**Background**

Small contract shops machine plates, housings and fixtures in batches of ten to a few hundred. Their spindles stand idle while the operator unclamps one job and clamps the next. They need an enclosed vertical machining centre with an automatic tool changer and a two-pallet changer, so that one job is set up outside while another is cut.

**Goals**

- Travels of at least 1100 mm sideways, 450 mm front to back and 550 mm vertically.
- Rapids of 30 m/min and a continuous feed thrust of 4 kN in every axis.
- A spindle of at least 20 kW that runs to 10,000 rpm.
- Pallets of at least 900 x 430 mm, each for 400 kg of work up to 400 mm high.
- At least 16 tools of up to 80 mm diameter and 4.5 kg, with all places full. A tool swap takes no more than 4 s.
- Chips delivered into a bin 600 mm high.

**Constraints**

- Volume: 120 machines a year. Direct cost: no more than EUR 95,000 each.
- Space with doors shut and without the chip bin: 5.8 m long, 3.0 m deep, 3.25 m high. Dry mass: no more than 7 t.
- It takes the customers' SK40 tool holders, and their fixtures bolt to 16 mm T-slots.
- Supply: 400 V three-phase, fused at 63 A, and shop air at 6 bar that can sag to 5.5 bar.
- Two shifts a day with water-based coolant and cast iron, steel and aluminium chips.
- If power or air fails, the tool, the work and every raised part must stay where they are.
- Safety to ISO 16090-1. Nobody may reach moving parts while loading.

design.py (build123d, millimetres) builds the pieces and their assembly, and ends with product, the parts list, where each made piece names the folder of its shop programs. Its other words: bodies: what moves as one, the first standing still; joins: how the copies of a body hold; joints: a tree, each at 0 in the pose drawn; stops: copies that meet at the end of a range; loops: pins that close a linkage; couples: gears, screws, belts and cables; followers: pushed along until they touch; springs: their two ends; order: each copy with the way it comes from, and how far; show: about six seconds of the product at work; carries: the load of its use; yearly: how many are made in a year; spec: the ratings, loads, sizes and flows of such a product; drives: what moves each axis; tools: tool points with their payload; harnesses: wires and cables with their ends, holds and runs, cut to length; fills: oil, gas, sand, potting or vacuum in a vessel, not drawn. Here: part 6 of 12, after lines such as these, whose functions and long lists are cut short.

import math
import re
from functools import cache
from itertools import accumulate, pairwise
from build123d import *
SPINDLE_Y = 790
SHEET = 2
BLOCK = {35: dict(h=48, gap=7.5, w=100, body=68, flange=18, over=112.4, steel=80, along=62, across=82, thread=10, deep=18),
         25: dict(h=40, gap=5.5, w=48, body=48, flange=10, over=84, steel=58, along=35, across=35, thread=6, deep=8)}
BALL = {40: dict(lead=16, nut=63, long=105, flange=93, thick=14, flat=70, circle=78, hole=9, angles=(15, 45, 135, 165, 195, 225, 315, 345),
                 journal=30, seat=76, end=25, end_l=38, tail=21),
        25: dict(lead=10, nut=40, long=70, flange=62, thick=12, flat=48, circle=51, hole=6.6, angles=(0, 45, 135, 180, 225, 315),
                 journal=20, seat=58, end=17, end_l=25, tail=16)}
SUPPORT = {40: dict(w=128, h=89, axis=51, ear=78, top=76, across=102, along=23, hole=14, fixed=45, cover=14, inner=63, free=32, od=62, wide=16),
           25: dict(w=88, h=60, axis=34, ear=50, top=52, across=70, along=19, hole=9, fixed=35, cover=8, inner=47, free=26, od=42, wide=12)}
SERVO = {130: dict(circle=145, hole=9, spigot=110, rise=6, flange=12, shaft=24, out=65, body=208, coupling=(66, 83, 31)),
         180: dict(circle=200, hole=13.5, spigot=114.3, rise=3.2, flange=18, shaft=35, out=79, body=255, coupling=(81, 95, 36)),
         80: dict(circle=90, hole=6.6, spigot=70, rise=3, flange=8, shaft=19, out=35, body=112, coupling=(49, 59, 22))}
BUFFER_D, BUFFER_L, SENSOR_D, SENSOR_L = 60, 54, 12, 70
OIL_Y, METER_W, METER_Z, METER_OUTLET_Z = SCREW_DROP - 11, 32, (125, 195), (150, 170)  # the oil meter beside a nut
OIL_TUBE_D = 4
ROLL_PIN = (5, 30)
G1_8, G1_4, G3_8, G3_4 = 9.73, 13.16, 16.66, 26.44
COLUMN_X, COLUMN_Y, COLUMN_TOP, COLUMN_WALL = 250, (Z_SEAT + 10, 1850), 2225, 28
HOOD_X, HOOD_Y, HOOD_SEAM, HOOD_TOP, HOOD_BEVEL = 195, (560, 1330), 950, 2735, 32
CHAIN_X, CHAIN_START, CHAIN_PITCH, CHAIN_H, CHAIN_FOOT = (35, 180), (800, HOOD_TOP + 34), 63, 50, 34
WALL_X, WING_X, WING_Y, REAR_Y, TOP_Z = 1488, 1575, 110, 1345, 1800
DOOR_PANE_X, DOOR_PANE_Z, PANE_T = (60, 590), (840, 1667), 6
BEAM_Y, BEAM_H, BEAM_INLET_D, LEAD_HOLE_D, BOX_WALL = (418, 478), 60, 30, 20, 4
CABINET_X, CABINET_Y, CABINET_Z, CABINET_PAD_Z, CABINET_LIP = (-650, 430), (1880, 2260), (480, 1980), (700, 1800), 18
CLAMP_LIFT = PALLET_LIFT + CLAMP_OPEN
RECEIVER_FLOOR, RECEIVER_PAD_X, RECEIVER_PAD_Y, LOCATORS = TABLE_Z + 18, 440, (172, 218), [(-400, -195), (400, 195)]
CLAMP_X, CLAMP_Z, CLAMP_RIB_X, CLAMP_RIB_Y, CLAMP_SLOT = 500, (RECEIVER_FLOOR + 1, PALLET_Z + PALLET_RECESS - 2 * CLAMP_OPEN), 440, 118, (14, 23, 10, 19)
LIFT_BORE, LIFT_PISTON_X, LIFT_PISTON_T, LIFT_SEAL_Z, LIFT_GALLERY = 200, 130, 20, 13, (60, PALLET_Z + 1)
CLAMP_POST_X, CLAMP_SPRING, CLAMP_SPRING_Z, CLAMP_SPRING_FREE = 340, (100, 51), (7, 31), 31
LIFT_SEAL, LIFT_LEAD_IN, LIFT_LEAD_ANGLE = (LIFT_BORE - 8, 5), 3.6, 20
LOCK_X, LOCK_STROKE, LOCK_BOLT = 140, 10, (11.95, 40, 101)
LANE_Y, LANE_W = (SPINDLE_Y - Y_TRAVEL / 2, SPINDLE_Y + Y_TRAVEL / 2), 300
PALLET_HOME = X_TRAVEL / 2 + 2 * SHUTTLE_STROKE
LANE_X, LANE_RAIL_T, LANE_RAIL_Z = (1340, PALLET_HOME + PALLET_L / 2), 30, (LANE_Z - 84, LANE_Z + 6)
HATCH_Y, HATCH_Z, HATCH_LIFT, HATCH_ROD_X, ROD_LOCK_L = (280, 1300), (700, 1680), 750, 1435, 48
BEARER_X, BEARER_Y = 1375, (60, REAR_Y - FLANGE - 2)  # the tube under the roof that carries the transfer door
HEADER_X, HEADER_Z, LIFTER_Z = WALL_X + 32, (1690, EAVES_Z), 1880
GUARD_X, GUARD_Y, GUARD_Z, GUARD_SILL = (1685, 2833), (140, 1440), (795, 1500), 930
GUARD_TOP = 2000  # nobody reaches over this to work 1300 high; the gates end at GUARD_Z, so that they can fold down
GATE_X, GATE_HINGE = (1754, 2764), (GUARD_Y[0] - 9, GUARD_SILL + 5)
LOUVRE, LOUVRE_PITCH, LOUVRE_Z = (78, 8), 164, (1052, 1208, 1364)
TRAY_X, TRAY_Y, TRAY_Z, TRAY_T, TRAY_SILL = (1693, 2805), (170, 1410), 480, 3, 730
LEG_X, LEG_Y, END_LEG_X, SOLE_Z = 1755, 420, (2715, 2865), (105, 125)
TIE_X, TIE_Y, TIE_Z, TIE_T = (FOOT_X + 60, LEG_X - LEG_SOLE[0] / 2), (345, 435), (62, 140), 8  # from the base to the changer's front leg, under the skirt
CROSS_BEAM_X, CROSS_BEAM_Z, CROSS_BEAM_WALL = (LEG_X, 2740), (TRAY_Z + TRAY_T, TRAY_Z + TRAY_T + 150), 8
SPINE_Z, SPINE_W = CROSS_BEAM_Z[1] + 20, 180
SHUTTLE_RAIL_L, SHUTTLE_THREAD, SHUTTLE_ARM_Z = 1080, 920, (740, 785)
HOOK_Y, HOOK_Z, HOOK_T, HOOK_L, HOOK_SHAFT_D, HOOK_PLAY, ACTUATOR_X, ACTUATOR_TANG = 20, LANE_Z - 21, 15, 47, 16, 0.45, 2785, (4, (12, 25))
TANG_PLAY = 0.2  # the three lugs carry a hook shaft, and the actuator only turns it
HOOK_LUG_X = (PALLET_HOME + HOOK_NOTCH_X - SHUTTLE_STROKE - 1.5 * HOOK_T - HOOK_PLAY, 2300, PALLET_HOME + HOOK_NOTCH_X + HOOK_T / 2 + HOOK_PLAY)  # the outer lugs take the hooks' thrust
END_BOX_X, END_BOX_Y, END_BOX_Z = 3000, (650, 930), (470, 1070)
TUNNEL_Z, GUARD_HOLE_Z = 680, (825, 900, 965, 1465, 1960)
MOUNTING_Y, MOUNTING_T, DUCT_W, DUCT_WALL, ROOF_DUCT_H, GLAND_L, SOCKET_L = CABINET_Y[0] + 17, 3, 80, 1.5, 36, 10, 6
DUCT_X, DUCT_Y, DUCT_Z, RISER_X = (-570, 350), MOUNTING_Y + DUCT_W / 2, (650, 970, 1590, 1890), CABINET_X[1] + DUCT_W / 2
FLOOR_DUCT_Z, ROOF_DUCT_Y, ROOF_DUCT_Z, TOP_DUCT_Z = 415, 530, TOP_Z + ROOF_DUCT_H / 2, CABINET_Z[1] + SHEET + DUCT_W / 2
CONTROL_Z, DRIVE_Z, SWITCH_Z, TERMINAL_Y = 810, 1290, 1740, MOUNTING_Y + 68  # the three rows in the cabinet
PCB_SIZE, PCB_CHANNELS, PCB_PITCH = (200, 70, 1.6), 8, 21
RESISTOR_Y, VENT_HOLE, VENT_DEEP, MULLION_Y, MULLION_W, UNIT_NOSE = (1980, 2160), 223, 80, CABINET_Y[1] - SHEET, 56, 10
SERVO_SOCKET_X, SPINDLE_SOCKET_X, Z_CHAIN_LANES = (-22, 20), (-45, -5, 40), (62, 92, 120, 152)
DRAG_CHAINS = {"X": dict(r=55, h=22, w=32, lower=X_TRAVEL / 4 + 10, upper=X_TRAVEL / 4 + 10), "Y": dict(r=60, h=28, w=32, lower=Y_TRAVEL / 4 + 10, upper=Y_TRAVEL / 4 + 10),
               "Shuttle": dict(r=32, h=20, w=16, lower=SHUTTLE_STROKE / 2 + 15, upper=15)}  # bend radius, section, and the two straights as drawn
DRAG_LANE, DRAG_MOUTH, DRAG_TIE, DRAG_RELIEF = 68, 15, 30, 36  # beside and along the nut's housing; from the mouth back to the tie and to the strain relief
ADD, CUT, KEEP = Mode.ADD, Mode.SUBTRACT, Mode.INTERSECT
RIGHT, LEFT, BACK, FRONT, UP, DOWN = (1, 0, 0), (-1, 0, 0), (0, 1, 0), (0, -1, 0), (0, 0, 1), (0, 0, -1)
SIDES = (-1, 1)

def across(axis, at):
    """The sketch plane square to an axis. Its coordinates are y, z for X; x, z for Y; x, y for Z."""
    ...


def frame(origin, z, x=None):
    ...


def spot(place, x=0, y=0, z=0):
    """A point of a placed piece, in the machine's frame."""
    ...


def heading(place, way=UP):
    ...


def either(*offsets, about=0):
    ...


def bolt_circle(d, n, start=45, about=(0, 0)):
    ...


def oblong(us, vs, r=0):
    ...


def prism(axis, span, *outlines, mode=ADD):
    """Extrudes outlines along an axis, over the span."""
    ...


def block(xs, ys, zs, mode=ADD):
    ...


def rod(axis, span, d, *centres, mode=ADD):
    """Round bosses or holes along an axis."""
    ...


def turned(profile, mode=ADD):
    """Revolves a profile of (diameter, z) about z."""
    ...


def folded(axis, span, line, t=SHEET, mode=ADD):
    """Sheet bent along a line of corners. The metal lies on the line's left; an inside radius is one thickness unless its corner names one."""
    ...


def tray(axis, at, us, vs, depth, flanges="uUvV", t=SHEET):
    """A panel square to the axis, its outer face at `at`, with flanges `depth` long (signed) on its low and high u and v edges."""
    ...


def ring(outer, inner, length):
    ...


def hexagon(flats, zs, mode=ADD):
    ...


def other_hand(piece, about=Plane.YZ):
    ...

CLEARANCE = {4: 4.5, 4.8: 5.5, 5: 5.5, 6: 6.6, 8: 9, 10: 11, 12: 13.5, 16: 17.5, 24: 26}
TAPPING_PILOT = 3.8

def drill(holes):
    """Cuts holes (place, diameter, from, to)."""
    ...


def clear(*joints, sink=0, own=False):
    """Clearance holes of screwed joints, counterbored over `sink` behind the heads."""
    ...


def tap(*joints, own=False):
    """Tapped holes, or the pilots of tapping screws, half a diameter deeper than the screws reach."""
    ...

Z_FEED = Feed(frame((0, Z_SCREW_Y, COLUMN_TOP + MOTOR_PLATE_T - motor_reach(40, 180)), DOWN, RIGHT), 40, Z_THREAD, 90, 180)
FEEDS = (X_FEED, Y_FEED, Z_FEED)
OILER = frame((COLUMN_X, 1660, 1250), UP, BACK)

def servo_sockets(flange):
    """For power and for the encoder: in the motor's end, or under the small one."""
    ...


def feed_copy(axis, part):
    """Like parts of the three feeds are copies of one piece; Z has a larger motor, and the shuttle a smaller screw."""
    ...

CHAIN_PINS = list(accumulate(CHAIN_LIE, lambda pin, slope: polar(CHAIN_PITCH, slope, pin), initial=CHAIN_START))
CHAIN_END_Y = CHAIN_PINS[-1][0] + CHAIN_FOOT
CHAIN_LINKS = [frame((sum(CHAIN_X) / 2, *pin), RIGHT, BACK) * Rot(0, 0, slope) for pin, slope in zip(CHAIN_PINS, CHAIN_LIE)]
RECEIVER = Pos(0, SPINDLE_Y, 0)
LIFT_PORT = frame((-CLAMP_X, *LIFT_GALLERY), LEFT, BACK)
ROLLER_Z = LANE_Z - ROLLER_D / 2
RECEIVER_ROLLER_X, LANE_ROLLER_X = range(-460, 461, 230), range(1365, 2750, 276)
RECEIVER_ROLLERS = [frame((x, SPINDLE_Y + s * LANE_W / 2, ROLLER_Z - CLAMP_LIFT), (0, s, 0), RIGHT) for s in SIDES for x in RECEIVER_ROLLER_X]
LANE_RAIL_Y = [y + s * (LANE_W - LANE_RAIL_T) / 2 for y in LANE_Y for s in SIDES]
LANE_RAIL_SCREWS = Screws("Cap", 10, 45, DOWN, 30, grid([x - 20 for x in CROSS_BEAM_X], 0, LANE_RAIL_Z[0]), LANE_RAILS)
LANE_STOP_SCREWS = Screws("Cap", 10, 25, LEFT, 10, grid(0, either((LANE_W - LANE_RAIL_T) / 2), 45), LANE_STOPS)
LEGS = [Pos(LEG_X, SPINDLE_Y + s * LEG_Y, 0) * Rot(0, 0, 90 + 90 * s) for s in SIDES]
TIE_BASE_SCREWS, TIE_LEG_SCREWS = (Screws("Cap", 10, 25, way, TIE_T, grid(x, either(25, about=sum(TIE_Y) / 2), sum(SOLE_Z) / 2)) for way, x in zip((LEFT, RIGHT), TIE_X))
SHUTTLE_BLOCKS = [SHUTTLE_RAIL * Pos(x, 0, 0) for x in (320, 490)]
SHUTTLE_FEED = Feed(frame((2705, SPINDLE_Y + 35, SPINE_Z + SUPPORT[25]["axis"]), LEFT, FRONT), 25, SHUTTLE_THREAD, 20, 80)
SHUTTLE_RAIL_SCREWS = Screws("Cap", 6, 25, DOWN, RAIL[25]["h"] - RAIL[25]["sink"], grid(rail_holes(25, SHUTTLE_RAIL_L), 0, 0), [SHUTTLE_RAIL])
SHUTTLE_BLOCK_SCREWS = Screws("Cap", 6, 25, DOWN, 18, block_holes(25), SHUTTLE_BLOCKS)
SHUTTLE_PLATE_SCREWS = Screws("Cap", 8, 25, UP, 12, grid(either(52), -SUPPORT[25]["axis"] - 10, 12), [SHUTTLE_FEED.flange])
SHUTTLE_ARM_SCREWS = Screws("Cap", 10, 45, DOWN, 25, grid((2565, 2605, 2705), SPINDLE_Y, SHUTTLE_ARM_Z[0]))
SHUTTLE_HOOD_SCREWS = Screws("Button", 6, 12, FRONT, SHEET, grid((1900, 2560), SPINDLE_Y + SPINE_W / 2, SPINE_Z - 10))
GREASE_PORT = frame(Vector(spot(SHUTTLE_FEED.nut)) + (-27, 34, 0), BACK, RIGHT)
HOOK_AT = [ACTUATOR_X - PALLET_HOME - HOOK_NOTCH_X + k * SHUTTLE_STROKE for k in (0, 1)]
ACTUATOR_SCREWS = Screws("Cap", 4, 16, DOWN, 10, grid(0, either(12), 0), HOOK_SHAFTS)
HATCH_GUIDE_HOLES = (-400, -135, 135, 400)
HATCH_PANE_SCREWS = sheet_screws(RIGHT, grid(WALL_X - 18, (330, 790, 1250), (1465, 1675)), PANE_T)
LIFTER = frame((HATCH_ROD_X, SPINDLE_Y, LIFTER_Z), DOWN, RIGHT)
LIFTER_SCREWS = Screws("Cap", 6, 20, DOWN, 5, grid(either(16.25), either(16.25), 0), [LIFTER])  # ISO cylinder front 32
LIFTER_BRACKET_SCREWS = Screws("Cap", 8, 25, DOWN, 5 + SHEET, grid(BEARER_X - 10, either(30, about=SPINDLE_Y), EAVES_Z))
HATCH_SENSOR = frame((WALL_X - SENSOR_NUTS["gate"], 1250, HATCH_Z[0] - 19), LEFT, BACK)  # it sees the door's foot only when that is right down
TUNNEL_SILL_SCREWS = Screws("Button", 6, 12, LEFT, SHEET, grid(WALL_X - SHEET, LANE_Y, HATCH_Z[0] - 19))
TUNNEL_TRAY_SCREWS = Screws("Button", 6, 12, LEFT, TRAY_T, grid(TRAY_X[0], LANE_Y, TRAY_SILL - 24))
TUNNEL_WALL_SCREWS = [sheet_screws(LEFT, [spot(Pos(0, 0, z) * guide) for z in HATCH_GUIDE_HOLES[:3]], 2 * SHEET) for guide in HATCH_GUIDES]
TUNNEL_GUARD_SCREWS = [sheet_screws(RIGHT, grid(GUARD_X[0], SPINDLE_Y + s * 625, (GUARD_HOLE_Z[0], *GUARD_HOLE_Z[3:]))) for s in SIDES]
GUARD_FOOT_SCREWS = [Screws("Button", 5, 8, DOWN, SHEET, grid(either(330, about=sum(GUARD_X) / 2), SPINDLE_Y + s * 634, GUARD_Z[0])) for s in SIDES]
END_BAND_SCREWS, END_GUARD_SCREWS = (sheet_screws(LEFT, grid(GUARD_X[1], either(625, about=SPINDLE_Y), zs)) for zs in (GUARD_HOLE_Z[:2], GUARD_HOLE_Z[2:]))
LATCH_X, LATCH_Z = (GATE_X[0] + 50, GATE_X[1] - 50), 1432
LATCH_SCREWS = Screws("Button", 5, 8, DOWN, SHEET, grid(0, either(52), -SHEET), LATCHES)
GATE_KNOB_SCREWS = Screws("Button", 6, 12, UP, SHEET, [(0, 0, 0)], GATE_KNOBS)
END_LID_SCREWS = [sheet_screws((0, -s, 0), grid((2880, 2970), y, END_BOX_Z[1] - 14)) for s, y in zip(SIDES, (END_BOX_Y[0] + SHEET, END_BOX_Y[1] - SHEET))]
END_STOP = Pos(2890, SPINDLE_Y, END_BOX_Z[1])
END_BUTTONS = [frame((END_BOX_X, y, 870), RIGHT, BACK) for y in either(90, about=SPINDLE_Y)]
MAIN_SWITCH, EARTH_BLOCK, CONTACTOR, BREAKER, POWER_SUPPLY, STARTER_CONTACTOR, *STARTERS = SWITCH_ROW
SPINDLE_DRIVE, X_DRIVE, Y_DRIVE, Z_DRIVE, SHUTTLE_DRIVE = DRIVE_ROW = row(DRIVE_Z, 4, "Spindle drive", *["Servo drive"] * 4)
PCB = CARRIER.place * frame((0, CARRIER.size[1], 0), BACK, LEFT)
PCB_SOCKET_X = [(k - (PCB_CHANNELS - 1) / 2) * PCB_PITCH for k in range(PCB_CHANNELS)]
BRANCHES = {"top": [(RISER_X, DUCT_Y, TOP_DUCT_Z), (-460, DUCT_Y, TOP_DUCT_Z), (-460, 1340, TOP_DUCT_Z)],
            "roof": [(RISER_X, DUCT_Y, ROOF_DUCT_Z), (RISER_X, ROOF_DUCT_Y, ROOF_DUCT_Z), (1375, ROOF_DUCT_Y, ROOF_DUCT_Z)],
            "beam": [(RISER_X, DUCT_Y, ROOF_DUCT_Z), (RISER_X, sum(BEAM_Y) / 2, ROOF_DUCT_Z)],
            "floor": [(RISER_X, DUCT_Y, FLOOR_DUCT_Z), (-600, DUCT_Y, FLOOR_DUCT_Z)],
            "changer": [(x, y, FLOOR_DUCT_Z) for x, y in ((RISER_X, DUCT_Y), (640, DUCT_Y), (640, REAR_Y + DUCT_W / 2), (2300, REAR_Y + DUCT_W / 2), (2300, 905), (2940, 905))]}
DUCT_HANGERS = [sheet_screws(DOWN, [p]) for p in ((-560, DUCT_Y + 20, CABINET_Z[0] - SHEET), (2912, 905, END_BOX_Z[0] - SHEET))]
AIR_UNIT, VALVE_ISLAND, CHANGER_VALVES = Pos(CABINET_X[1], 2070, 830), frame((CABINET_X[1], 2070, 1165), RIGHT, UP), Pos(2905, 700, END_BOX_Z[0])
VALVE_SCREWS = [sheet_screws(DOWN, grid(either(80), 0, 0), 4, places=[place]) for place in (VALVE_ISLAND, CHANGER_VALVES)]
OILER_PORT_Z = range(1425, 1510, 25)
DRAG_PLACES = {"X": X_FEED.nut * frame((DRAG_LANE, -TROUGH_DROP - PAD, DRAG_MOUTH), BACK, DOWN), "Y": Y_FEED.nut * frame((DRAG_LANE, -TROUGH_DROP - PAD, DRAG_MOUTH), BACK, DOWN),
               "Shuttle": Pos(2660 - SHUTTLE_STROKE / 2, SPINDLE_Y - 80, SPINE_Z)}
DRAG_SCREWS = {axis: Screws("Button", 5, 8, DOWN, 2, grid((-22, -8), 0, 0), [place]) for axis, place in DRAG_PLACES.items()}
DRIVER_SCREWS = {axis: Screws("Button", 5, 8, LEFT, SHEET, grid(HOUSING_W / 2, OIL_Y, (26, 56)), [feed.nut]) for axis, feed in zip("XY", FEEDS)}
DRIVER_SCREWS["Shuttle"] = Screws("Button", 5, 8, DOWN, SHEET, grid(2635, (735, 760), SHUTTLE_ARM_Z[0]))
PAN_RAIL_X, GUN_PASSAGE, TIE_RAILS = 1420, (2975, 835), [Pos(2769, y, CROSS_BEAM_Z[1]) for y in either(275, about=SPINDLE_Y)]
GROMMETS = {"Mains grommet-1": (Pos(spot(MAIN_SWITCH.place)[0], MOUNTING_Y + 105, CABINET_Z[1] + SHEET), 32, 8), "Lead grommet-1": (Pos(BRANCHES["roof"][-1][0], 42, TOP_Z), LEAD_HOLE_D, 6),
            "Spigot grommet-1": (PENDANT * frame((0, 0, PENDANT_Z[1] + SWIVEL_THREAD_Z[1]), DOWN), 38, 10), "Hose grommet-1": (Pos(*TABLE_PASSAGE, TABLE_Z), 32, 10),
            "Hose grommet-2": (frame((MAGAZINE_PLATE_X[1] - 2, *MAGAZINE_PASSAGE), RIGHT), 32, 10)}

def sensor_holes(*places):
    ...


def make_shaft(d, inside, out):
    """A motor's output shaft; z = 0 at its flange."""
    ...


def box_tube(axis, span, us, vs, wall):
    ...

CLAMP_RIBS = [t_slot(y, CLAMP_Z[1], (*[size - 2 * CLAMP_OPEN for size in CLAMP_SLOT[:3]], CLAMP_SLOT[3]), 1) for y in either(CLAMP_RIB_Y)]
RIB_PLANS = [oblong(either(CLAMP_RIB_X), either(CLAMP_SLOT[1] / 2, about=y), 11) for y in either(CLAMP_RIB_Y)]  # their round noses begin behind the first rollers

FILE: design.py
LIFT_MOUTH = [(LIFT_BORE + 2 * LIFT_LEAD_IN * math.tan(math.radians(LIFT_LEAD_ANGLE)), CLAMP_Z[0]), (LIFT_BORE, CLAMP_Z[0] + LIFT_LEAD_IN)]  # an O-ring's lead-in to ISO 3601-2, its edges stoned round


def make_clamp_plate():
    pistons, posts, ceiling = [(x, 0) for x in either(LIFT_PISTON_X)], [(x, 0) for x in either(CLAMP_POST_X)], RECEIVER_FLOOR + LIFT_PISTON_T + 1
    with BuildPart() as cylinder:
        turned([(0, CLAMP_Z[0]), *LIFT_MOUTH, (LIFT_BORE, ceiling), (0, ceiling)])
    with BuildPart() as plate:
        prism("X", either(CLAMP_X), *CLAMP_RIBS)
        prism("Z", (CLAMP_Z[1], CLAMP_Z[1] + CLAMP_SLOT[3]), *RIB_PLANS, mode=KEEP)
        block(either(CLAMP_X), either(LANE_W / 2), CLAMP_Z)
        with Locations(*pistons):
            add(cylinder.part, mode=CUT)
        rod("Z", (RECEIVER_FLOOR + CLAMP_SPRING_Z[0], CLAMP_Z[1]), CLAMP_SPRING[0] + 2, *posts, mode=CUT)
        rod("Z", CLAMP_Z, 33, *posts, mode=CUT)
        drill([(LIFT_PORT, G1_8, -11, 0), (LIFT_PORT, 6, -CLAMP_X - LIFT_PISTON_X - 10, 0)])  # G1/8 port, and the air's way to both pistons
        rod("Z", (ceiling, LIFT_GALLERY[1]), 5, *[(x, LIFT_GALLERY[0]) for x, _ in pistons], mode=CUT)
        drill([(RECEIVER.inverse() * place, 10, -21, 0) for place in RECEIVER_ROLLERS])
    return plate.part


@cache
def make_lift_piston():
    d = LIFT_BORE - 0.1
    with BuildPart() as piston:
        turned([(0, -10), (28, -10), (30.06, -8), (30.06, 0), (d, 0), (d, LIFT_PISTON_T - 1), (d - 2, LIFT_PISTON_T), (0, LIFT_PISTON_T)])
        turned(oblong((LIFT_SEAL[0], LIFT_BORE), either(3.3, about=LIFT_SEAL_Z)), CUT)
    return piston.part


@cache
def make_clamp_post():  # its head carries the disc springs, and its step ends the lift
    step, head, guide = CLAMP_SPRING_Z[0] + CLAMP_LIFT, CLAMP_SPRING_Z[1], CLAMP_SPRING[1] - 1
    with BuildPart() as post:
        turned([(0, -17), (17.6, -17), (20, -15.8), (20, -3), (17.6, -3), (17.6, 0), (32, 0), (32, step), (guide, step), (guide, head), (68, head), (68, head + 5.5), (0, head + 5.5)])  # M20 x 1.5
        rod("Z", (head - 3, head + 5.5), 6.5, *bolt_circle(24, 2, 0), mode=CUT)  # for a pin spanner
    return post.part


@cache
def make_clamp_spring():
    return ring(*CLAMP_SPRING, CLAMP_SPRING_Z[1] - CLAMP_SPRING_Z[0])


@cache
def make_changer_leg():
    with BuildPart() as leg:
        folded("Z", (SOLE_Z[1], TRAY_Z), [(95, -55), (95, 58), (-95, 58), (-95, -55)], 6)
        prism("X", either(95), [(-55, SOLE_Z[1] + 70), (0, TRAY_Z - 100), (0, TRAY_Z), (-55, TRAY_Z)], mode=CUT)
    return leg.part


@cache
def make_leg_sole(long, wide, tied=False):
    with BuildPart() as sole:
        prism("Z", SOLE_Z, oblong(either(long / 2), either(wide / 2), 10))
        rod("Z", SOLE_Z, 24, mode=CUT)
        if tied:
            drill([(LEGS[0].inverse() * hole, TIE_LEG_SCREWS.d, 0, TIE_LEG_SCREWS.deep) for hole in TIE_LEG_SCREWS.all])
    return sole.part


def make_changer_tie():  # its slots let the changer be levelled
    (left, right), (low, high) = TIE_X, TIE_Z
    with BuildPart() as tie:
        folded("Y", TIE_Y, [(left, high), (left, low), (right, low), (right, high)], TIE_T)
        prism("X", (right - TIE_T, right), *[oblong(either(5.5, about=y), either(9, about=z), 5.4) for _, y, z in map(spot, TIE_LEG_SCREWS.all)], mode=CUT)
        clear(TIE_BASE_SCREWS)
    return tie.part


END_LEG_FACE = [(END_LEG_X[1], SOLE_Z[1]), (END_LEG_X[1], 250), (TRAY_X[1] - 5, 350), (TRAY_X[1] - 5, TRAY_Z)]


def make_end_leg():
    (left, right), (front, rear) = END_LEG_X, either(70, about=SPINDLE_Y)
    with BuildPart() as leg:
        folded("Z", (SOLE_Z[1], TRAY_Z), [(left, rear - 6), (left, front), (right, front)], 6)
        prism("Y", (front, rear), [*END_LEG_FACE[1:], (right, TRAY_Z)], mode=CUT)
    return leg.part


def make_end_leg_cheek():
    with BuildPart() as cheek:
        prism("Y", (SPINDLE_Y + 64, SPINDLE_Y + 70), [*END_LEG_FACE, (END_LEG_X[0], TRAY_Z), (END_LEG_X[0], SOLE_Z[1])])
    return cheek.part


def make_end_leg_face():
    with BuildPart() as face:
        folded("Y", either(64, about=SPINDLE_Y), END_LEG_FACE, 4)
    return face.part


def make_changer_tray():
    front, rear, floor, top = TRAY_Y[0] + TRAY_T, TRAY_Y[1] - TRAY_T, TRAY_Z + TRAY_T, GUARD_Z[0]
    with BuildPart() as pan:
        folded("X", (TRAY_X[0] + TRAY_T, TRAY_X[1] - TRAY_T), [(GUARD_Y[1] - 4, top), (rear, top), (rear, floor), (front, floor), (front, top), (GUARD_Y[0] + 4, top)], TRAY_T)
        rod("Y", (TRAY_Y[0], front), 27, *[spot(p)[::2] for p in DRAIN_PLUGS], mode=CUT)
        tap(*GUARD_FOOT_SCREWS)
    return pan.part


DRAIN_PLUGS = [frame((x, TRAY_Y[0], TRAY_Z + 31), FRONT, RIGHT) for x in (1810, 2720)]


@cache
def make_drain_socket():  # G3/4 port
    with BuildPart() as socket:
        turned([(G3_4, 0), (48, 0), (48, 3), (33, 3), (33, 17), (G3_4, 17)])
    return socket.part


@cache
def make_screw_plug():  # G3/4 male
    with BuildPart() as plug:
        turned([(0, -12), (G3_4, -12), (G3_4, 0), (36, 0), (36, 4), (0, 4)])
        hexagon(27, (4, 14))
    return plug.part


def tray_end(x, ys, z, *joints):
    with BuildPart() as end:
        prism("X", (x, x + TRAY_T), oblong(TRAY_Y, (TRAY_Z, GUARD_Z[0]), 4))
        prism("X", (x, x + TRAY_T), oblong(ys, (z, TOP_Z), 8), mode=CUT)
        for joint in joints:
            clear(joint)
    return end.part


def make_tray_end_left():
    return tray_end(TRAY_X[0], HATCH_Y, TRAY_SILL, TUNNEL_TRAY_SCREWS)


def make_tray_end_right():
    return tray_end(TRAY_X[1] - TRAY_T, either(132, about=SPINDLE_Y), CROSS_BEAM_Z[1] - 10)


@cache
def make_cross_beam():
    with BuildPart() as beam:
        box_tube("Y", either(520), either(50), CROSS_BEAM_Z, CROSS_BEAM_WALL)
    return beam.part


@cache
def make_lane_riser():
    with BuildPart() as riser:
        block((-50, 10), either(LANE_RAIL_T / 2), (CROSS_BEAM_Z[1], LANE_RAIL_Z[0]))
        drill([(Pos(-CROSS_BEAM_X[0], 0, 0) * hole, 10, 0, 20) for hole in LANE_RAIL_SCREWS.own[:1]])
    return riser.part


@cache
def make_lane_rail():
    with BuildPart() as rail:
        block(LANE_X, either(LANE_RAIL_T / 2), LANE_RAIL_Z)
        rod("Y", either(LANE_RAIL_T), 10, *[(x, ROLLER_Z) for x in LANE_ROLLER_X], mode=CUT)
        rod("X", (LANE_X[1] - 20, LANE_X[1]), 10, (0, spot(LANE_STOP_SCREWS.all[0])[2]), mode=CUT)
        rod("Z", LANE_RAIL_Z, 12, (PALLET_HOME + LOCK_X, 0), mode=CUT)
        rod("Z", (LANE_RAIL_Z[0], LANE_RAIL_Z[0] + 26), 20, (PALLET_HOME + LOCK_X, 0), mode=CUT)  # M20 x 1.5, for a lock
        clear(LANE_RAIL_SCREWS, sink=60, own=True)
    return rail.part


@cache
def make_lane_lock_body():
    with BuildPart() as body:
        turned([(0, -70), (27, -70), (27, 0), (20, 0), (20, 20), (0, 20)])
        hexagon(27, (-10, 0))
        rod("Z", (-50, 20), 12, mode=CUT)
    return body.part


@cache
def make_lane_stop():
    with BuildPart() as stop:
        prism("X", (0, LANE_STOP_SCREWS.grip), oblong(either(LANE_W / 2 + 2), (20, 120), 6))
        clear(LANE_STOP_SCREWS, own=True)
    return stop.part


def make_spine():
    with BuildPart() as spine:
        block((LEG_X - 50, spot(SHUTTLE_FEED.flange)[0] - 12), either(SPINE_W / 2, about=SPINDLE_Y), (CROSS_BEAM_Z[1], SPINE_Z))
        tap(SHUTTLE_RAIL_SCREWS, SHUTTLE_FEED.support_screws, SHUTTLE_PLATE_SCREWS, DRAG_SCREWS["Shuttle"], SHUTTLE_HOOD_SCREWS)
    return spine.part


def make_shuttle_hood():  # it keeps the pallets' drip off the ball screw
    rear, top = SPINDLE_Y + SPINE_W / 2, SHUTTLE_ARM_Z[0] + 3
    with BuildPart() as hood:
        folded("X", (LEG_X, spot(SHUTTLE_FEED.screw)[0]), [(SPINDLE_Y + 17, top), (rear, top), (rear, CROSS_BEAM_Z[1] + 1)])
        drill([(GREASE_PORT, 24, 0, 30)])
        clear(SHUTTLE_HOOD_SCREWS)
    return hood.part


def make_shuttle_motor_plate():  # servo 80 input
    with BuildPart() as plate:
        prism("Z", (0, 12), oblong(either(64), (CROSS_BEAM_Z[1] - SPINE_Z - SUPPORT[25]["axis"], 46), 4))
        rod("Z", (0, 12), SERVO[80]["spigot"], mode=CUT)
        clear(SHUTTLE_PLATE_SCREWS, own=True)
        tap(SHUTTLE_FEED.motor_screws, own=True)
    return plate.part


def make_shuttle_carriage():  # nut housing 25
    (nut_x, screw_y, screw_z), (first, rail_y, _), last = spot(SHUTTLE_FEED.nut), spot(SHUTTLE_BLOCKS[0]), spot(SHUTTLE_BLOCKS[1])[0]
    foot, top = SPINE_Z + BLOCK[25]["h"], SHUTTLE_ARM_Z[0]
    with BuildPart() as carriage:
        block((first - 30, last + 30), (rail_y - 26, screw_y + 34), (top - 22, top))
        block((first - 30, last + 30), either(26, about=rail_y), (foot, top))
        block((nut_x - 55, nut_x), either(34, about=screw_y), (screw_z - 28, top))
        rod("X", (nut_x - 55, nut_x), BALL[25]["nut"], (screw_y, screw_z), mode=CUT)
        drill([(GREASE_PORT, G1_8, -20, 0)])  # G1/8 port, for greasing the nut
        clear(SHUTTLE_BLOCK_SCREWS, sink=30)
        tap(SHUTTLE_FEED.nut_screws, SHUTTLE_ARM_SCREWS, DRIVER_SCREWS["Shuttle"])
    return carriage.part


def make_shuttle_arm():
    with BuildPart() as arm:
        block((round(HOOK_LUG_X[0]) - 10, ACTUATOR_X), either(15, about=SPINDLE_Y), SHUTTLE_ARM_Z)
        clear(SHUTTLE_ARM_SCREWS, sink=20)
    return arm.part


def lug_outline(low, high):
    half = [(15, SHUTTLE_ARM_Z[1] - HOOK_Z), (15, low, 3), (HOOK_Y + 13, low, 3), (HOOK_Y + 13, high, 3)]
    return half + [(-p[0], *p[1:]) for p in half[::-1]]


@cache
def make_hook_lug():
    with BuildPart() as lug:
        prism("X", (0, HOOK_T), lug_outline(-13, 13))
        rod("X", (0, HOOK_T), HOOK_SHAFT_D + 0.1, *[(y, 0) for y in either(HOOK_Y)], mode=CUT)
    return lug.part


def make_actuator_lug():
    with BuildPart() as lug:
        prism("X", (-10, 0), lug_outline(-17, 17))
        rod("X", (-10, 0), 8, *[(y, 0) for y in either(HOOK_Y)], mode=CUT)
        rod("X", (-10, 0), CLEARANCE[4], *[(y, z) for y in either(HOOK_Y) for z in either(12)], mode=CUT)
    return lug.part


HOOK_SLOT = oblong(either((ACTUATOR_TANG[0] + TANG_PLAY) / 2), (0, ACTUATOR_TANG[1][1] + 1))


@cache
def make_hook_shaft():  # its slot floats on the actuator's tang
    with BuildPart() as shaft:
        rod("Z", (ACTUATOR_TANG[1][0] + 1, round(ACTUATOR_X - HOOK_LUG_X[0])), HOOK_SHAFT_D)
        prism("Y", either(HOOK_SHAFT_D), HOOK_SLOT, mode=CUT)
        rod("Y", either(HOOK_SHAFT_D), ROLL_PIN[0], *[(0, z) for z in HOOK_AT], mode=CUT)
    return shaft.part


@cache
def make_pallet_hook():
    zs = either(HOOK_T / 2)
    with BuildPart() as hook:
        prism("Z", zs, [(-15, -15, 14), (6, -15, 14), (16, -9, 10), (HOOK_L, -5, 4), (HOOK_L, 5, 4), (16, 9, 10), (6, 15, 14), (-15, 15, 14)])
        rod("Z", zs, HOOK_SHAFT_D, mode=CUT)
        rod("Y", either(ROLL_PIN[1]), ROLL_PIN[0], mode=CUT)
    return hook.part


@cache
def make_hook_actuator_case():
    with BuildPart() as case:
        turned([(0, -40), (34, -40), (34, 0), (6.1, 0), (6.1, -30.1), (0, -30.1)])
        tap(ACTUATOR_SCREWS, own=True)
    return case.part


@cache
def make_hook_actuator_shaft():
    flats, zs = ACTUATOR_TANG
    with BuildPart() as shaft:
        add(make_shaft(6, 30, zs[1]))
        prism("Z", zs, *[oblong((s * flats / 2, s * flats), either(flats)) for s in SIDES], mode=CUT)
    return shaft.part


def louvres(centres):
    """Clusters of four slanting slots, in columns."""
    long, wide = LOUVRE
    slot = [((u - v) / math.sqrt(2), (u + v) / math.sqrt(2), r) for u, v, r in oblong(either(long / 2), either(wide / 2), 3)]
    return [[(u + s * du + a, z + s * dz + b, r) for a, b, r in slot] for u in centres for z in LOUVRE_Z for s in SIDES for du, dz in ((22, 58), (44, 6))]


@cache
def make_guard_frame():
    with BuildPart() as guard:
        tray("Y", GUARD_Y[0], GUARD_X, (GUARD_Z[0], GUARD_TOP), 45)
        prism("Y", (0, TRAY_Y[0]), oblong((GATE_X[0] + 8, GATE_X[1] - 8), (GUARD_SILL, GUARD_Z[1] + 8)), mode=CUT)
        block((GATE_X[0] - 1, GATE_X[1] + 1), (0, TRAY_Y[0]), (GUARD_SILL, GUARD_SILL + 12), CUT)
        rod("X", GUARD_X, TAPPING_PILOT, *[(GUARD_Y[0] + 25, z) for z in GUARD_HOLE_Z], mode=CUT)
        clear(GUARD_FOOT_SCREWS[0])
    return guard.part


@cache
def make_guard_gate():
    ys, top = (GUARD_Y[0] - SHEET, GUARD_Y[0]), GUARD_Z[1]
    with BuildPart() as gate:
        prism("Y", ys, oblong(GATE_X, (GATE_HINGE[1] - 4, top - 2 * SHEET)))
        folded("X", (GATE_X[0] + 12, GATE_X[1] - 12), [(ys[0] + 22, top), (ys[0], top), (ys[0], top - 20)])
        prism("Y", ys, *louvres([sum(GATE_X) / 2 + k * LOUVRE_PITCH for k in range(-2, 3)]), *[oblong(either(31, about=x), either(44, about=LATCH_Z), 4) for x in LATCH_X], mode=CUT)
        clear(LATCH_SCREWS, GATE_KNOB_SCREWS)
    return gate.part


@cache
def make_gate_knob():
    with BuildPart() as knob:
        turned([(0, 0), (16, 0), (16, 10), (32, 14, 3), (32, 24, 5), (0, 24)])
        tap(GATE_KNOB_SCREWS, own=True)
    return knob.part


@cache
def make_latch_body():
    with BuildPart() as body:
        prism("Z", (-SHEET, 3), oblong(either(30.5), either(43.5), 4))
        prism("Z", (-16, -SHEET), oblong(either(35), either(59), 4))
        prism("Z", (-13, 3), oblong(either(22), either(18), 4), mode=CUT)
        block((-30, 35), either(12.1), (-13, -4), CUT)
        tap(LATCH_SCREWS, own=True)
    return body.part


@cache
def make_latch_bolt():
    with BuildPart() as bolt:
        prism("Y", either(12), [(-18, -12.9), (44, -12.9), (52, -6), (52, -4.1), (22, -4.1), (22, 2), (14, 2), (14, -4.1), (-18, -4.1)])
    return bolt.part


def make_end_band():
    with BuildPart() as band:
        prism("X", (GUARD_X[1], GUARD_X[1] + SHEET), oblong(GUARD_Y, (GUARD_Z[0], GUARD_SILL + 7), 2))
        clear(END_BAND_SCREWS)
    return band.part


def make_end_guard():
    xs, top = (GUARD_X[1], GUARD_X[1] + SHEET), GUARD_TOP
    with BuildPart() as guard:
        prism("X", xs, oblong(GUARD_Y, (GUARD_SILL + 8, top - 2 * SHEET)))
        folded("Y", (GUARD_Y[0] + 48, GUARD_Y[1] - 48), [(xs[1], top - 20), (xs[1], top), (xs[1] - 25, top)])
        prism("X", xs, *louvres(either(290, 290 + LOUVRE_PITCH, about=SPINDLE_Y)), mode=CUT)
        clear(END_GUARD_SCREWS)
    return guard.part


def make_end_box():
    front, rear = END_BOX_Y
    with BuildPart() as box:
        folded("Z", END_BOX_Z, [(TRAY_X[1], front), (END_BOX_X, front), (END_BOX_X, rear), (TRAY_X[1], rear)])
        block((TRAY_X[1], GUARD_X[1] + SHEET + 0.5), END_BOX_Y, (GUARD_Z[0] - 1, TOP_Z), CUT)
        drill([(place, 22.5, -SHEET, 0) for place in END_BUTTONS])
        clear(*END_LID_SCREWS)
    return box.part


def make_end_box_floor():
    with BuildPart() as floor:
        prism("Z", (END_BOX_Z[0] - SHEET, END_BOX_Z[0]), oblong((TRAY_X[1], END_BOX_X), END_BOX_Y, 4))
        prism("Z", (0, END_BOX_Z[0]), oblong((2928, 2980), (870, 921), 10), mode=CUT)  # over the duct's glands
        rod("Z", (0, END_BOX_Z[0]), 16, GUN_PASSAGE, mode=CUT)
        clear(DUCT_HANGERS[1])
        tap(VALVE_SCREWS[1])
    return floor.part


def make_end_box_lid():
    with BuildPart() as lid:
        tray("Z", END_BOX_Z[1], (GUARD_X[1] + 3, END_BOX_X - 4), (END_BOX_Y[0] + SHEET, END_BOX_Y[1] - SHEET), -28, "vV")
        drill([(END_STOP, 22.5, -SHEET, 0)])
        tap(*END_LID_SCREWS)
    return lid.part


@cache
def make_tunnel_front():
    y = HATCH_Y[0] - SHEET
    with BuildPart() as tunnel:
        folded("Z", (TUNNEL_Z, GUARD_TOP), [(GUARD_X[0], GUARD_Y[0] + 6), (GUARD_X[0], y), (WALL_X, y), (WALL_X, y - 50)])
        block((WALL_X - 1, WALL_X + 3 * SHEET), (y - 51, y + 1), (GUARD_Z[1], GUARD_TOP + 1), CUT)  # clear of the guide's top screw
        clear(TUNNEL_WALL_SCREWS[0], TUNNEL_GUARD_SCREWS[0])
    return tunnel.part


def make_tunnel_rear():
    return other_hand(make_tunnel_front(), across("Y", SPINDLE_Y))


def make_tunnel_floor():  # it drains back over the hatch's sill, and closes the door's foot off from below
    inner, outer = WALL_X - SHEET, TRAY_X[0] - TRAY_T
    with BuildPart() as floor:
        folded("Y", HATCH_Y, [(inner, HATCH_Z[0] - 34), (inner, HATCH_Z[0] + TRAY_T), (outer, TRAY_SILL - TRAY_T), (outer, TRAY_SILL - 36)], TRAY_T)
        sensor_holes(HATCH_SENSOR)
        tap(TUNNEL_SILL_SCREWS, TUNNEL_TRAY_SCREWS)
    return floor.part


HATCH_FACE, HATCH_GROOVE = WALL_X - 16, oblong((-26.2, -13.8), (11.8, 26))


def make_transfer_door():
    with BuildPart() as door:
        tray("X", HATCH_FACE, (HATCH_Y[0] - 18, HATCH_Y[1] + 18), (HATCH_Z[0] - 30, HATCH_Z[1] + 25), -12)
        prism("X", (0, WALL_X), *[oblong(either(LANE_RAIL_T / 2 + 3, about=y), (0, LANE_RAIL_Z[1])) for y in LANE_RAIL_Y],
              *[oblong(ys, (1485, 1655), 10) for ys in ((320, 770), (810, 1260))], mode=CUT)
        tap(HATCH_PANE_SCREWS)
    return door.part


def make_transfer_pane():
    with BuildPart() as pane:
        prism("X", (HATCH_FACE - SHEET - PANE_T, HATCH_FACE - SHEET), oblong(either(495, about=SPINDLE_Y), (1450, 1690), 10))
        clear(HATCH_PANE_SCREWS)
    return pane.part


def make_transfer_lug():  # rod end M10x1.25
    top = LIFTER_Z - 26 - HATCH_LIFT
    with BuildPart() as lug:
        block((HATCH_ROD_X - 18, HATCH_FACE - SHEET), either(20, about=SPINDLE_Y), (top - 25, top))
        rod("Z", (top - 25, top), 10, (HATCH_ROD_X, SPINDLE_Y), mode=CUT)
    return lug.part


@cache
def make_transfer_guide():
    with BuildPart() as guide:
        block((-32, 0), (-9, 26), either(530))
        prism("Z", either(530), HATCH_GROOVE, mode=CUT)
        rod("X", (-15, 0), TAPPING_PILOT, *[(0, z) for z in HATCH_GUIDE_HOLES], mode=CUT)
        rod("Y", (-9, 2), 5.5, *[(-22, z) for z in either(503)], mode=CUT)  # room for the corner's screw
    return guide.part


def make_lifter_bracket():
    t = 5
    with BuildPart() as bracket:
        folded("Y", either(45, about=SPINDLE_Y), [(BEARER_X - BEAM_H / 2, TOP_Z), (1400, TOP_Z), (1400, LIFTER_Z - t), (HATCH_ROD_X + 24, LIFTER_Z - t)], t)
        drill([(LIFTER, 31, 0, t)])
        clear(LIFTER_SCREWS, LIFTER_BRACKET_SCREWS)
    return bracket.part


def make_header():
    with BuildPart() as header:
        folded("Y", HATCH_Y, [(WALL_X, HEADER_Z[0]), (HEADER_X, HEADER_Z[0]), (HEADER_X, HEADER_Z[1]), (WALL_X, HEADER_Z[1])])
    return header.part


def make_header_stay():
    a, b = either(40, about=SPINDLE_Y - 110)
    with BuildPart() as stay:
        folded("Z", (HEADER_Z[0] + 4, 1900), [(HEADER_X + 25, b), (HEADER_X, b), (HEADER_X, a), (HEADER_X + 25, a)])
    return stay.part


# ---------------------------------------------------------------- cables and hoses

MOTOR_CORES, SUPPLY_CORES = {"U": "black", "V": "brown", "W": "grey", "PE": "green-yellow"}, {"+24V": "brown", "0V": "blue"}
KINDS = {  # as sold, outside diameter, cores
    "spindle": ("4x4 screened chain cable", 11.9, MOTOR_CORES),
    "servo": ("4x1.5 screened chain cable", 8.5, MOTOR_CORES),
    "braked servo": ("6x2.5 screened cable", 12, {**MOTOR_CORES, "BR+": "red", "BR-": "white"}),
    "motor": ("4x0.75 cable", 6.4, MOTOR_CORES),
    "encoder": ("6x0.14 screened chain cable", 5, {"5V": "brown", "GND": "white", "CLK+": "green", "CLK-": "yellow", "DAT+": "grey", "DAT-": "pink"}),
    "sensor": ("3x0.25 chain cable", 4.3, {"VS": "brown", "0V": "blue", "IN": "black"}),
    "reeds": ("3x0.25 cable", 4.3, {"+24V": "brown", "IN": "black", "OUT": "white"}),
    "contact": ("2x0.25 cable", 4.2, {"+24V": "brown", "IN": "black"}),
    "load": ("2x0.5 chain cable", 5, SUPPLY_CORES),
    "watched load": ("4x0.25 cable", 4.8, {**SUPPLY_CORES, "ON": "white", "OK": "black"}),
    "stop": ("4x0.25 cable", 4.8, {"11": "brown", "12": "white", "21": "blue", "22": "black"}),
    "guard": ("4x0.25 cable", 4.8, {**SUPPLY_CORES, "OSSD1": "white", "OSSD2": "black"}),
    "locked guard": ("6x0.25 cable", 5.6, {**SUPPLY_CORES, "OSSD1": "white", "OSSD2": "black", "UNLOCK": "grey", "LOCKED": "pink"}),
    "field bus": ("4x0.5 screened cable", 6.2, {**SUPPLY_CORES, "H": "white", "L": "black"}),
    "handwheel": ("4x0.25 cable", 4.8, {"5V": "brown", "GND": "blue", "A": "white", "B": "black"}),
    "network": ("Cat6", 5, {}), "usb": ("USB cable", 4, {}), "oil": ("PA hose 4x2.5", OIL_TUBE_D, {}), "coolant": ("PU hose 16x11 black", 16, {}),
    **{f"air {d}": (f"PU hose {d}x{bore} black", d, {}) for d, bore in ((4, 2.5), (6, 4), (8, 6))}}
WIRE_D = {16: 7.3, 6: 4.8, 2.5: 3.7, 1.5: 3, 0.5: 1.7}
PLUG_L = {"M23": 64, "M17": 52, "M12": 40, "D-sub": 34, "USB-B": 24, "USB-A": 24, "RJ45": 22, "pluggable": 10, "ferrule": 5}
CABINET_DUCT, OUTER_DUCT = "Cabinet duct-1", "Outer duct-1"
BUILT_OVER = ("Oil meter", "Nut housing", "Feed ", "X chain driver", "Y chain driver", "Saddle-", "Table-", "Head-", "Magazine frame", "Tilt cylinder", "Hook actuator", "Screen", "Keyboard", "Door switch",
              "Shuttle motor", "Changer valves", "Tie rail-1", "Tie rail-2")  # their lines go on as soon as they are in
HARNESSES = []


class Stop:
    """An end or a hold of a harness, or without words a breakout. A tie's or a clip's point lies on its piece, and `off` leads from there to the bundle."""

    def __init__(self, at, way, off=(0, 0, 0), **words):
        self.point, self.way, self.off, self.words, self.sizes = Vector(at), Vector(way), Vector(off), words, []
        self.is_end = "on" in words and not self.off.length or "board" in words or words.get("by") == "open"
        self.copy = next((words[key] for key in ("on", "board", "tie", "by") if key in words), "")
        if self.copy.startswith(BUILT_OVER):
            words["after"] = self.copy

    @property
    def d(self):
        return round(max(1.2 * math.hypot(*self.sizes) * (len(self.sizes) > 2), sum(sorted(self.sizes)[-2:])), 1)

    @property
    def at(self):
        return self.point + self.off * (self.d / 2)

    @property
    def free(self):
        """Where the free length begins."""
        long = PLUG_L.get(self.words.get("by", "pluggable").split()[0], 0) * self.is_end
        return self.at + (self.way * (long / 4) + Vector(self.words["exit"]) * (2 * long / 3) if "exit" in self.words else self.way * long)


def end(copy, at, out, by="lead", place=Pos(), **more):
    return Stop(spot(place, *at), heading(place, out), on=copy, by=by, **more)


def clip(copy, at, way, off):
    """A stuck-on clip."""
    return Stop(at, way, off, on=copy, by="glue")


def sensor_lead(copy, place):
    return end(copy, (0, 0, -SENSOR_L), DOWN, place=place)


def device_lead(copy, place):
    return end(copy, (0, 0, -30), DOWN, place=place)


def union(copy, place):
    return end(copy, (0, 0, 19), UP, "fitting", place)


def meter_inlet(feed):
    return end(f"Oil meter-{FEEDS.index(feed) + 1}", (0, OIL_Y, METER_Z[1]), UP, "fitting", feed.nut)


def laid_length(points):
    """Of a cable led through points, rounding its corners."""
    legs = [b - a for a, b in pairwise(points)]
    turns = [(math.radians(a.get_angle(b)) / 2, min(60, a.length / 2, b.length / 2)) for a, b in pairwise(legs)]
    return sum(leg.length for leg in legs) - sum(2 * reach * (1 - half / math.tan(half)) for half, reach in turns if half > 0.01)

class Harness:
    """Lines that share their holds. `lane` is their place in every duct, from its centre line.
    A line's way lists its stops and, between them, points, and the duct that the run lies in, "dressed", "chain" and its length, or some slack."""

    def __init__(self, name, lane=(0, 0, 0), **more):
        self.name, self.lane, self.more, self.stops, self.runs, self.lines = name, Vector(lane), more, {}, {}, {"wires": [], "cables": []}
        HARNESSES.append(self)

    def route(self, way, *sizes):
        """Enters a line's stops and runs, and gives the names of its two ends."""
        marks = [k for k, item in enumerate(way) if isinstance(item, Stop)]
        names = []
        for stop in (way[k] for k in marks):
            names.append(next((name for name, known in self.stops.items() if known.point == stop.point), f"{'X' if stop.is_end else 'H'}{len(self.stops) + 1}"))
            self.stops.setdefault(names[-1], stop).sizes += sizes
        for run, (a, b) in zip(pairwise(names), pairwise(marks)):
            self.runs.setdefault(run, way[a + 1:b])
        return names[0], names[-1]

    def cable(self, kind, name, *way, amps=0.05):
        sold_as, d, colours = KINDS[kind]
        cores = [[core if core in ("PE", "VS", *SUPPLY_CORES) else f"{name}_{core}", str(pin), str(pin), colour, 0 if core == "PE" else min(amps, 1) if "BR" in core else amps] for pin, (core, colour) in enumerate(colours.items(), 1)]
        self.lines["cables"].append({"kind": sold_as, "d": d, **dict(zip(("from", "to"), self.route(way, d))), **({"cores": cores} if cores else {})})

    def wires(self, size, nets, *way, amps=0.05):
        a, b = self.route(way, *[WIRE_D[size]] * len(nets))
        colour = lambda net: "green-yellow" if net == "PE" else "black 600 V" if re.search(r"L[123]$|^DC|^RB", net) else "blue"
        self.lines["wires"] += [[net, f"{a}.{pin}", f"{b}.{pin}", f"{size} mm2 {colour(net)}", amps * (net != "PE")] for pin, net in enumerate(nets, 1)]

    def terminal(self, unit, side, pins, pitch=4, by="ferrule"):
        """The next free terminals of a unit, and the points that lead their wires into the duct. Only a drive's stiff motor cables leave it at the back;
        earth block, breaker, supply and starters are fed by spring terminals in their fronts."""
        wide = {"D-sub 9": 32, "RJ45": 18}.get(by, pins * pitch) + 3
        x, lane, z = unit.taken[side] + wide / 2, DUCT_Y + self.lane.Y, unit.z + side[2] * unit.size[2] / 2
        unit.taken[side] += wide
        level = min((v for v in DUCT_Z if (v - z) * side[2] > 0), key=lambda v: abs(v - z))
        if side == UP and unit in (EARTH_BLOCK, BREAKER, POWER_SUPPLY, STARTER_CONTACTOR, *STARTERS):
            y, low = MOUNTING_Y + unit.size[1] - UNIT_NOSE, z - 12
            return end(unit.copy, (x, y, low), BACK, by, row=RIGHT, pitch=pitch), [(x, y + 35, low), (x, y + 35, z + 20), (x, lane, z + 20), (x, lane, level + self.lane.Z)]
        y = lane if by != "ferrule" or unit in DRIVE_ROW and side == DOWN else TERMINAL_Y
        knee = [(x, y, z + 25 * side[2])] * (y != lane)
        return end(unit.copy, (x, y, z), side, by, row=RIGHT, **({"pitch": pitch} if by == "ferrule" else {"fitted_in_place": True})), [*knee, (x, lane, level + self.lane.Z)]

    def socket(self, ref, x, side):
        """The same for a socket on an edge of the interface board."""
        at = spot(PCB, x, side[2] * PCB_SIZE[1] / 2, 5.2)
        return Stop(at, side, board="Interface board-1", ref=ref, fitted_in_place=True), [(*at[:2], DUCT_Z[side == UP] + self.lane.Z)]

    def to_riser(self, stop, points):
        x, (_, y, z) = RISER_X + self.lane.X, points[-1]
        return [stop, CABINET_DUCT, *points, (DUCT_X[1], y, z), Stop((CABINET_X[1] - 7, y, z), RIGHT, by=CABINET_DUCT), OUTER_DUCT, (x, y, z)]

    def source(self, unit, pins, pitch=4, by="ferrule"):
        return self.to_riser(*self.terminal(unit, DOWN, pins, pitch, by))

    def beside_riser(self, copy, z, by="fitting"):
        """From the air unit, the valve island or the oiler into the riser."""
        x, y = RISER_X + self.lane.X, DUCT_Y + self.lane.Y
        if copy == "Oiler-1":
            return [end(copy, (COLUMN_X + 132 + SOCKET_L, spot(OILER)[1], z), RIGHT, by), OUTER_DUCT, (x, spot(OILER)[1], z), (x, y, z)]
        return [end(copy, (x, spot(AIR_UNIT)[1] - 30 - SOCKET_L, z), FRONT, by), OUTER_DUCT, (x, y, z)]

    def valve(self, k, by="fitting"):
        return self.beside_riser("Valve island-1", spot(VALVE_ISLAND)[2] + 13.5 * (k - 4.5), by)

    def air(self, k, by="fitting"):
        return self.beside_riser("Air unit-1", spot(AIR_UNIT)[2] + 18 * (k - 1), by)

    def oil(self, k, by="fitting"):
        return self.beside_riser("Oiler-1", OILER_PORT_Z[k], by)

    def duct(self, branch, out, x=None, y=None):
        """Along a branch as far as x or y, or to its end, and out through a gland."""
        points = [Vector(p) for p in BRANCHES[branch]]
        for k, (a, b) in enumerate(pairwise(BRANCHES[branch]), 1):
            if any(v is not None and (v - a[i]) * (v - b[i]) < 0 for i, v in enumerate((x, y))):
                points[k:] = [Vector(a[0] if x is None else x, a[1] if y is None else y, a[2])]
                break
        half = (ROOF_DUCT_H if out[2] and points[0].Z == ROOF_DUCT_Z else DUCT_W) / 2
        return [*[p + self.lane for p in points], Stop(points[-1] + self.lane + Vector(out) * (half + GLAND_L / 2 - self.lane.dot(Vector(out))), out, by=OUTER_DUCT)]

    def sensor(self, channel, *way):
        self.cable("sensor", f"S{channel}", *self.to_riser(*self.socket(f"J{channel}", PCB_SOCKET_X[channel - 1], DOWN)), *way, amps=0.02)

    def motor(self, starter, name, amps, *way):
        self.cable("motor", name, *self.source(STARTERS[starter], 4, 6), *way, amps=amps)

    def servo(self, axis, unit, feed, flange, amps, shared, tails):
        """The power and the encoder cable of a feed motor."""
        power, encoder = (end(feed_copy(axis, "motor case"), (0, 0, 0), UP, by, feed.flange * place, fitted_in_place=True) for place, by in zip(servo_sockets(flange), ("M23 6", "M17 8")))
        kind = "braked servo" if feed is Z_FEED else "servo"
        self.cable(kind, axis.upper(), *self.source(unit, len(KINDS[kind][2]), 7), *shared, *tails[0], power, amps=amps)
        self.cable("encoder", axis.upper(), *self.source(unit, 9, by="D-sub 9"), *shared, *tails[1], encoder)

    def entry(self):
        listed = lambda v: [round(u, 3) for u in Vector(v)]
        runs = []
        for (a, b), between in self.runs.items():
            points, extra = [Vector(p) for p in between if isinstance(p, (tuple, Vector))], sum(n for n in between if isinstance(n, (int, float)))
            how = next((word for word in between if isinstance(word, str)), None)
            length = round(extra if how else extra + laid_length([self.stops[a].free, *points, self.stops[b].free]))
            tied = {"cover": "ties"} if min(len(self.stops[name].sizes) for name in (a, b)) > 3 else {}
            runs.append({"via": [a, length, *map(listed, points), b], **({how: True} if how in ("chain", "dressed") else {"in": how} if how else tied)})
        ends = {name: {**stop.words, **({} if "board" in stop.words else {"at": listed(stop.at)}), "out": listed(stop.way), "keyed": "label"} for name, stop in self.stops.items() if stop.is_end}
        holds = {name: {**stop.words, "at": listed(stop.at), "along": listed(stop.way)} for name, stop in self.stops.items() if not stop.is_end}
        return {"name": self.name, **self.more, "ends": ends, "holds": holds, "runs": runs, **self.lines}


def stops_on(copy, place):
    """The stops that a copy carries, each with its own frame in the piece."""
    return [(stop, place.inverse() * frame(stop.point, stop.way, stop.off if stop.off.length else None)) for harness in HARNESSES for stop in harness.stops.values() if stop.copy == copy]


def glands(copy, place=Pos(), bodies=False):
    """Holes that grip the bundles."""
    if bodies:
        add([Solid.make_cylinder(stop.d / 2 + 3, GLAND_L + 1, Plane(at).offset(-GLAND_L / 2 - 1)) for stop, at in stops_on(copy, place)])
    drill([(at, stop.d, -12, 12) for stop, at in stops_on(copy, place)])


def sockets(copy, place=Pos()):
    """The unit's own sockets, push-in ports and glands."""
    add([Solid.make_cylinder(stop.d / 2 + 3.5, SOCKET_L + 2, Plane(at).offset(-SOCKET_L - 2)) for stop, at in stops_on(copy, place)])


def tie_slots(copy, place=Pos()):
    with Locations(*[at * Pos(0, y, 0) for _, at in stops_on(copy, place) for y in either(6)]):
        Box(3 * SHEET, 4, 8, mode=CUT)


def grommet(name):
    place, _, deep = GROMMETS[name]
    return Stop(spot(place, z=1.5 - deep / 2), heading(place), by=name)


def rail_ties(k, rail, way):
    return [Stop(spot(rail, SHEET / 2, way * y, 27), heading(rail, (0, way, 0)), heading(rail, RIGHT), tie=f"Tie rail-{k}") for y in either(95)]


def drag_chain(axis):
    """From a chain's strain relief to the tie under its driver."""
    place, (r, h, _, lower, upper) = DRAG_PLACES[axis], DRAG_CHAINS[axis].values()
    under = SHUTTLE_ARM_Z[0] - SPINE_Z if axis == "Shuttle" else 2 * r + h + 1
    return [Stop(spot(place, -DRAG_RELIEF, 0, h / 2), heading(place, RIGHT), by=f"{axis} drag chain-1"), "chain", DRAG_RELIEF + lower + math.pi * (r + 3) + upper + DRAG_TIE,
            Stop(spot(place, lower - upper - DRAG_TIE, 0, under), heading(place, RIGHT), DOWN, tie=f"{axis} chain driver-1")]


def to_head(harness, lane):
    """From the top duct over the column, and through the head's chain."""
    x, z = Z_CHAIN_LANES[lane], CHAIN_PINS[-1][1]
    inside = [(x, *pin) for pin in CHAIN_PINS]
    for k in (9, 6):
        inside.insert(k, Stop((x, *spot(CHAIN_LINKS[k - 1], CHAIN_PITCH / 2)[1:]), heading(CHAIN_LINKS[k - 1], LEFT), by=f"Chain link-{k}"))
    return [*harness.duct("top", UP, x - harness.lane.X), (x, DUCT_Y - 20, z - 220), (x, 1700, z), Stop((x, CHAIN_END_Y - 1.5, z), FRONT, by="Chain fixed end-1"),
            2, *inside[::-1], Stop((x, CHAIN_START[0], HOOD_TOP + 1.5), UP, by="Chain head end-1")]
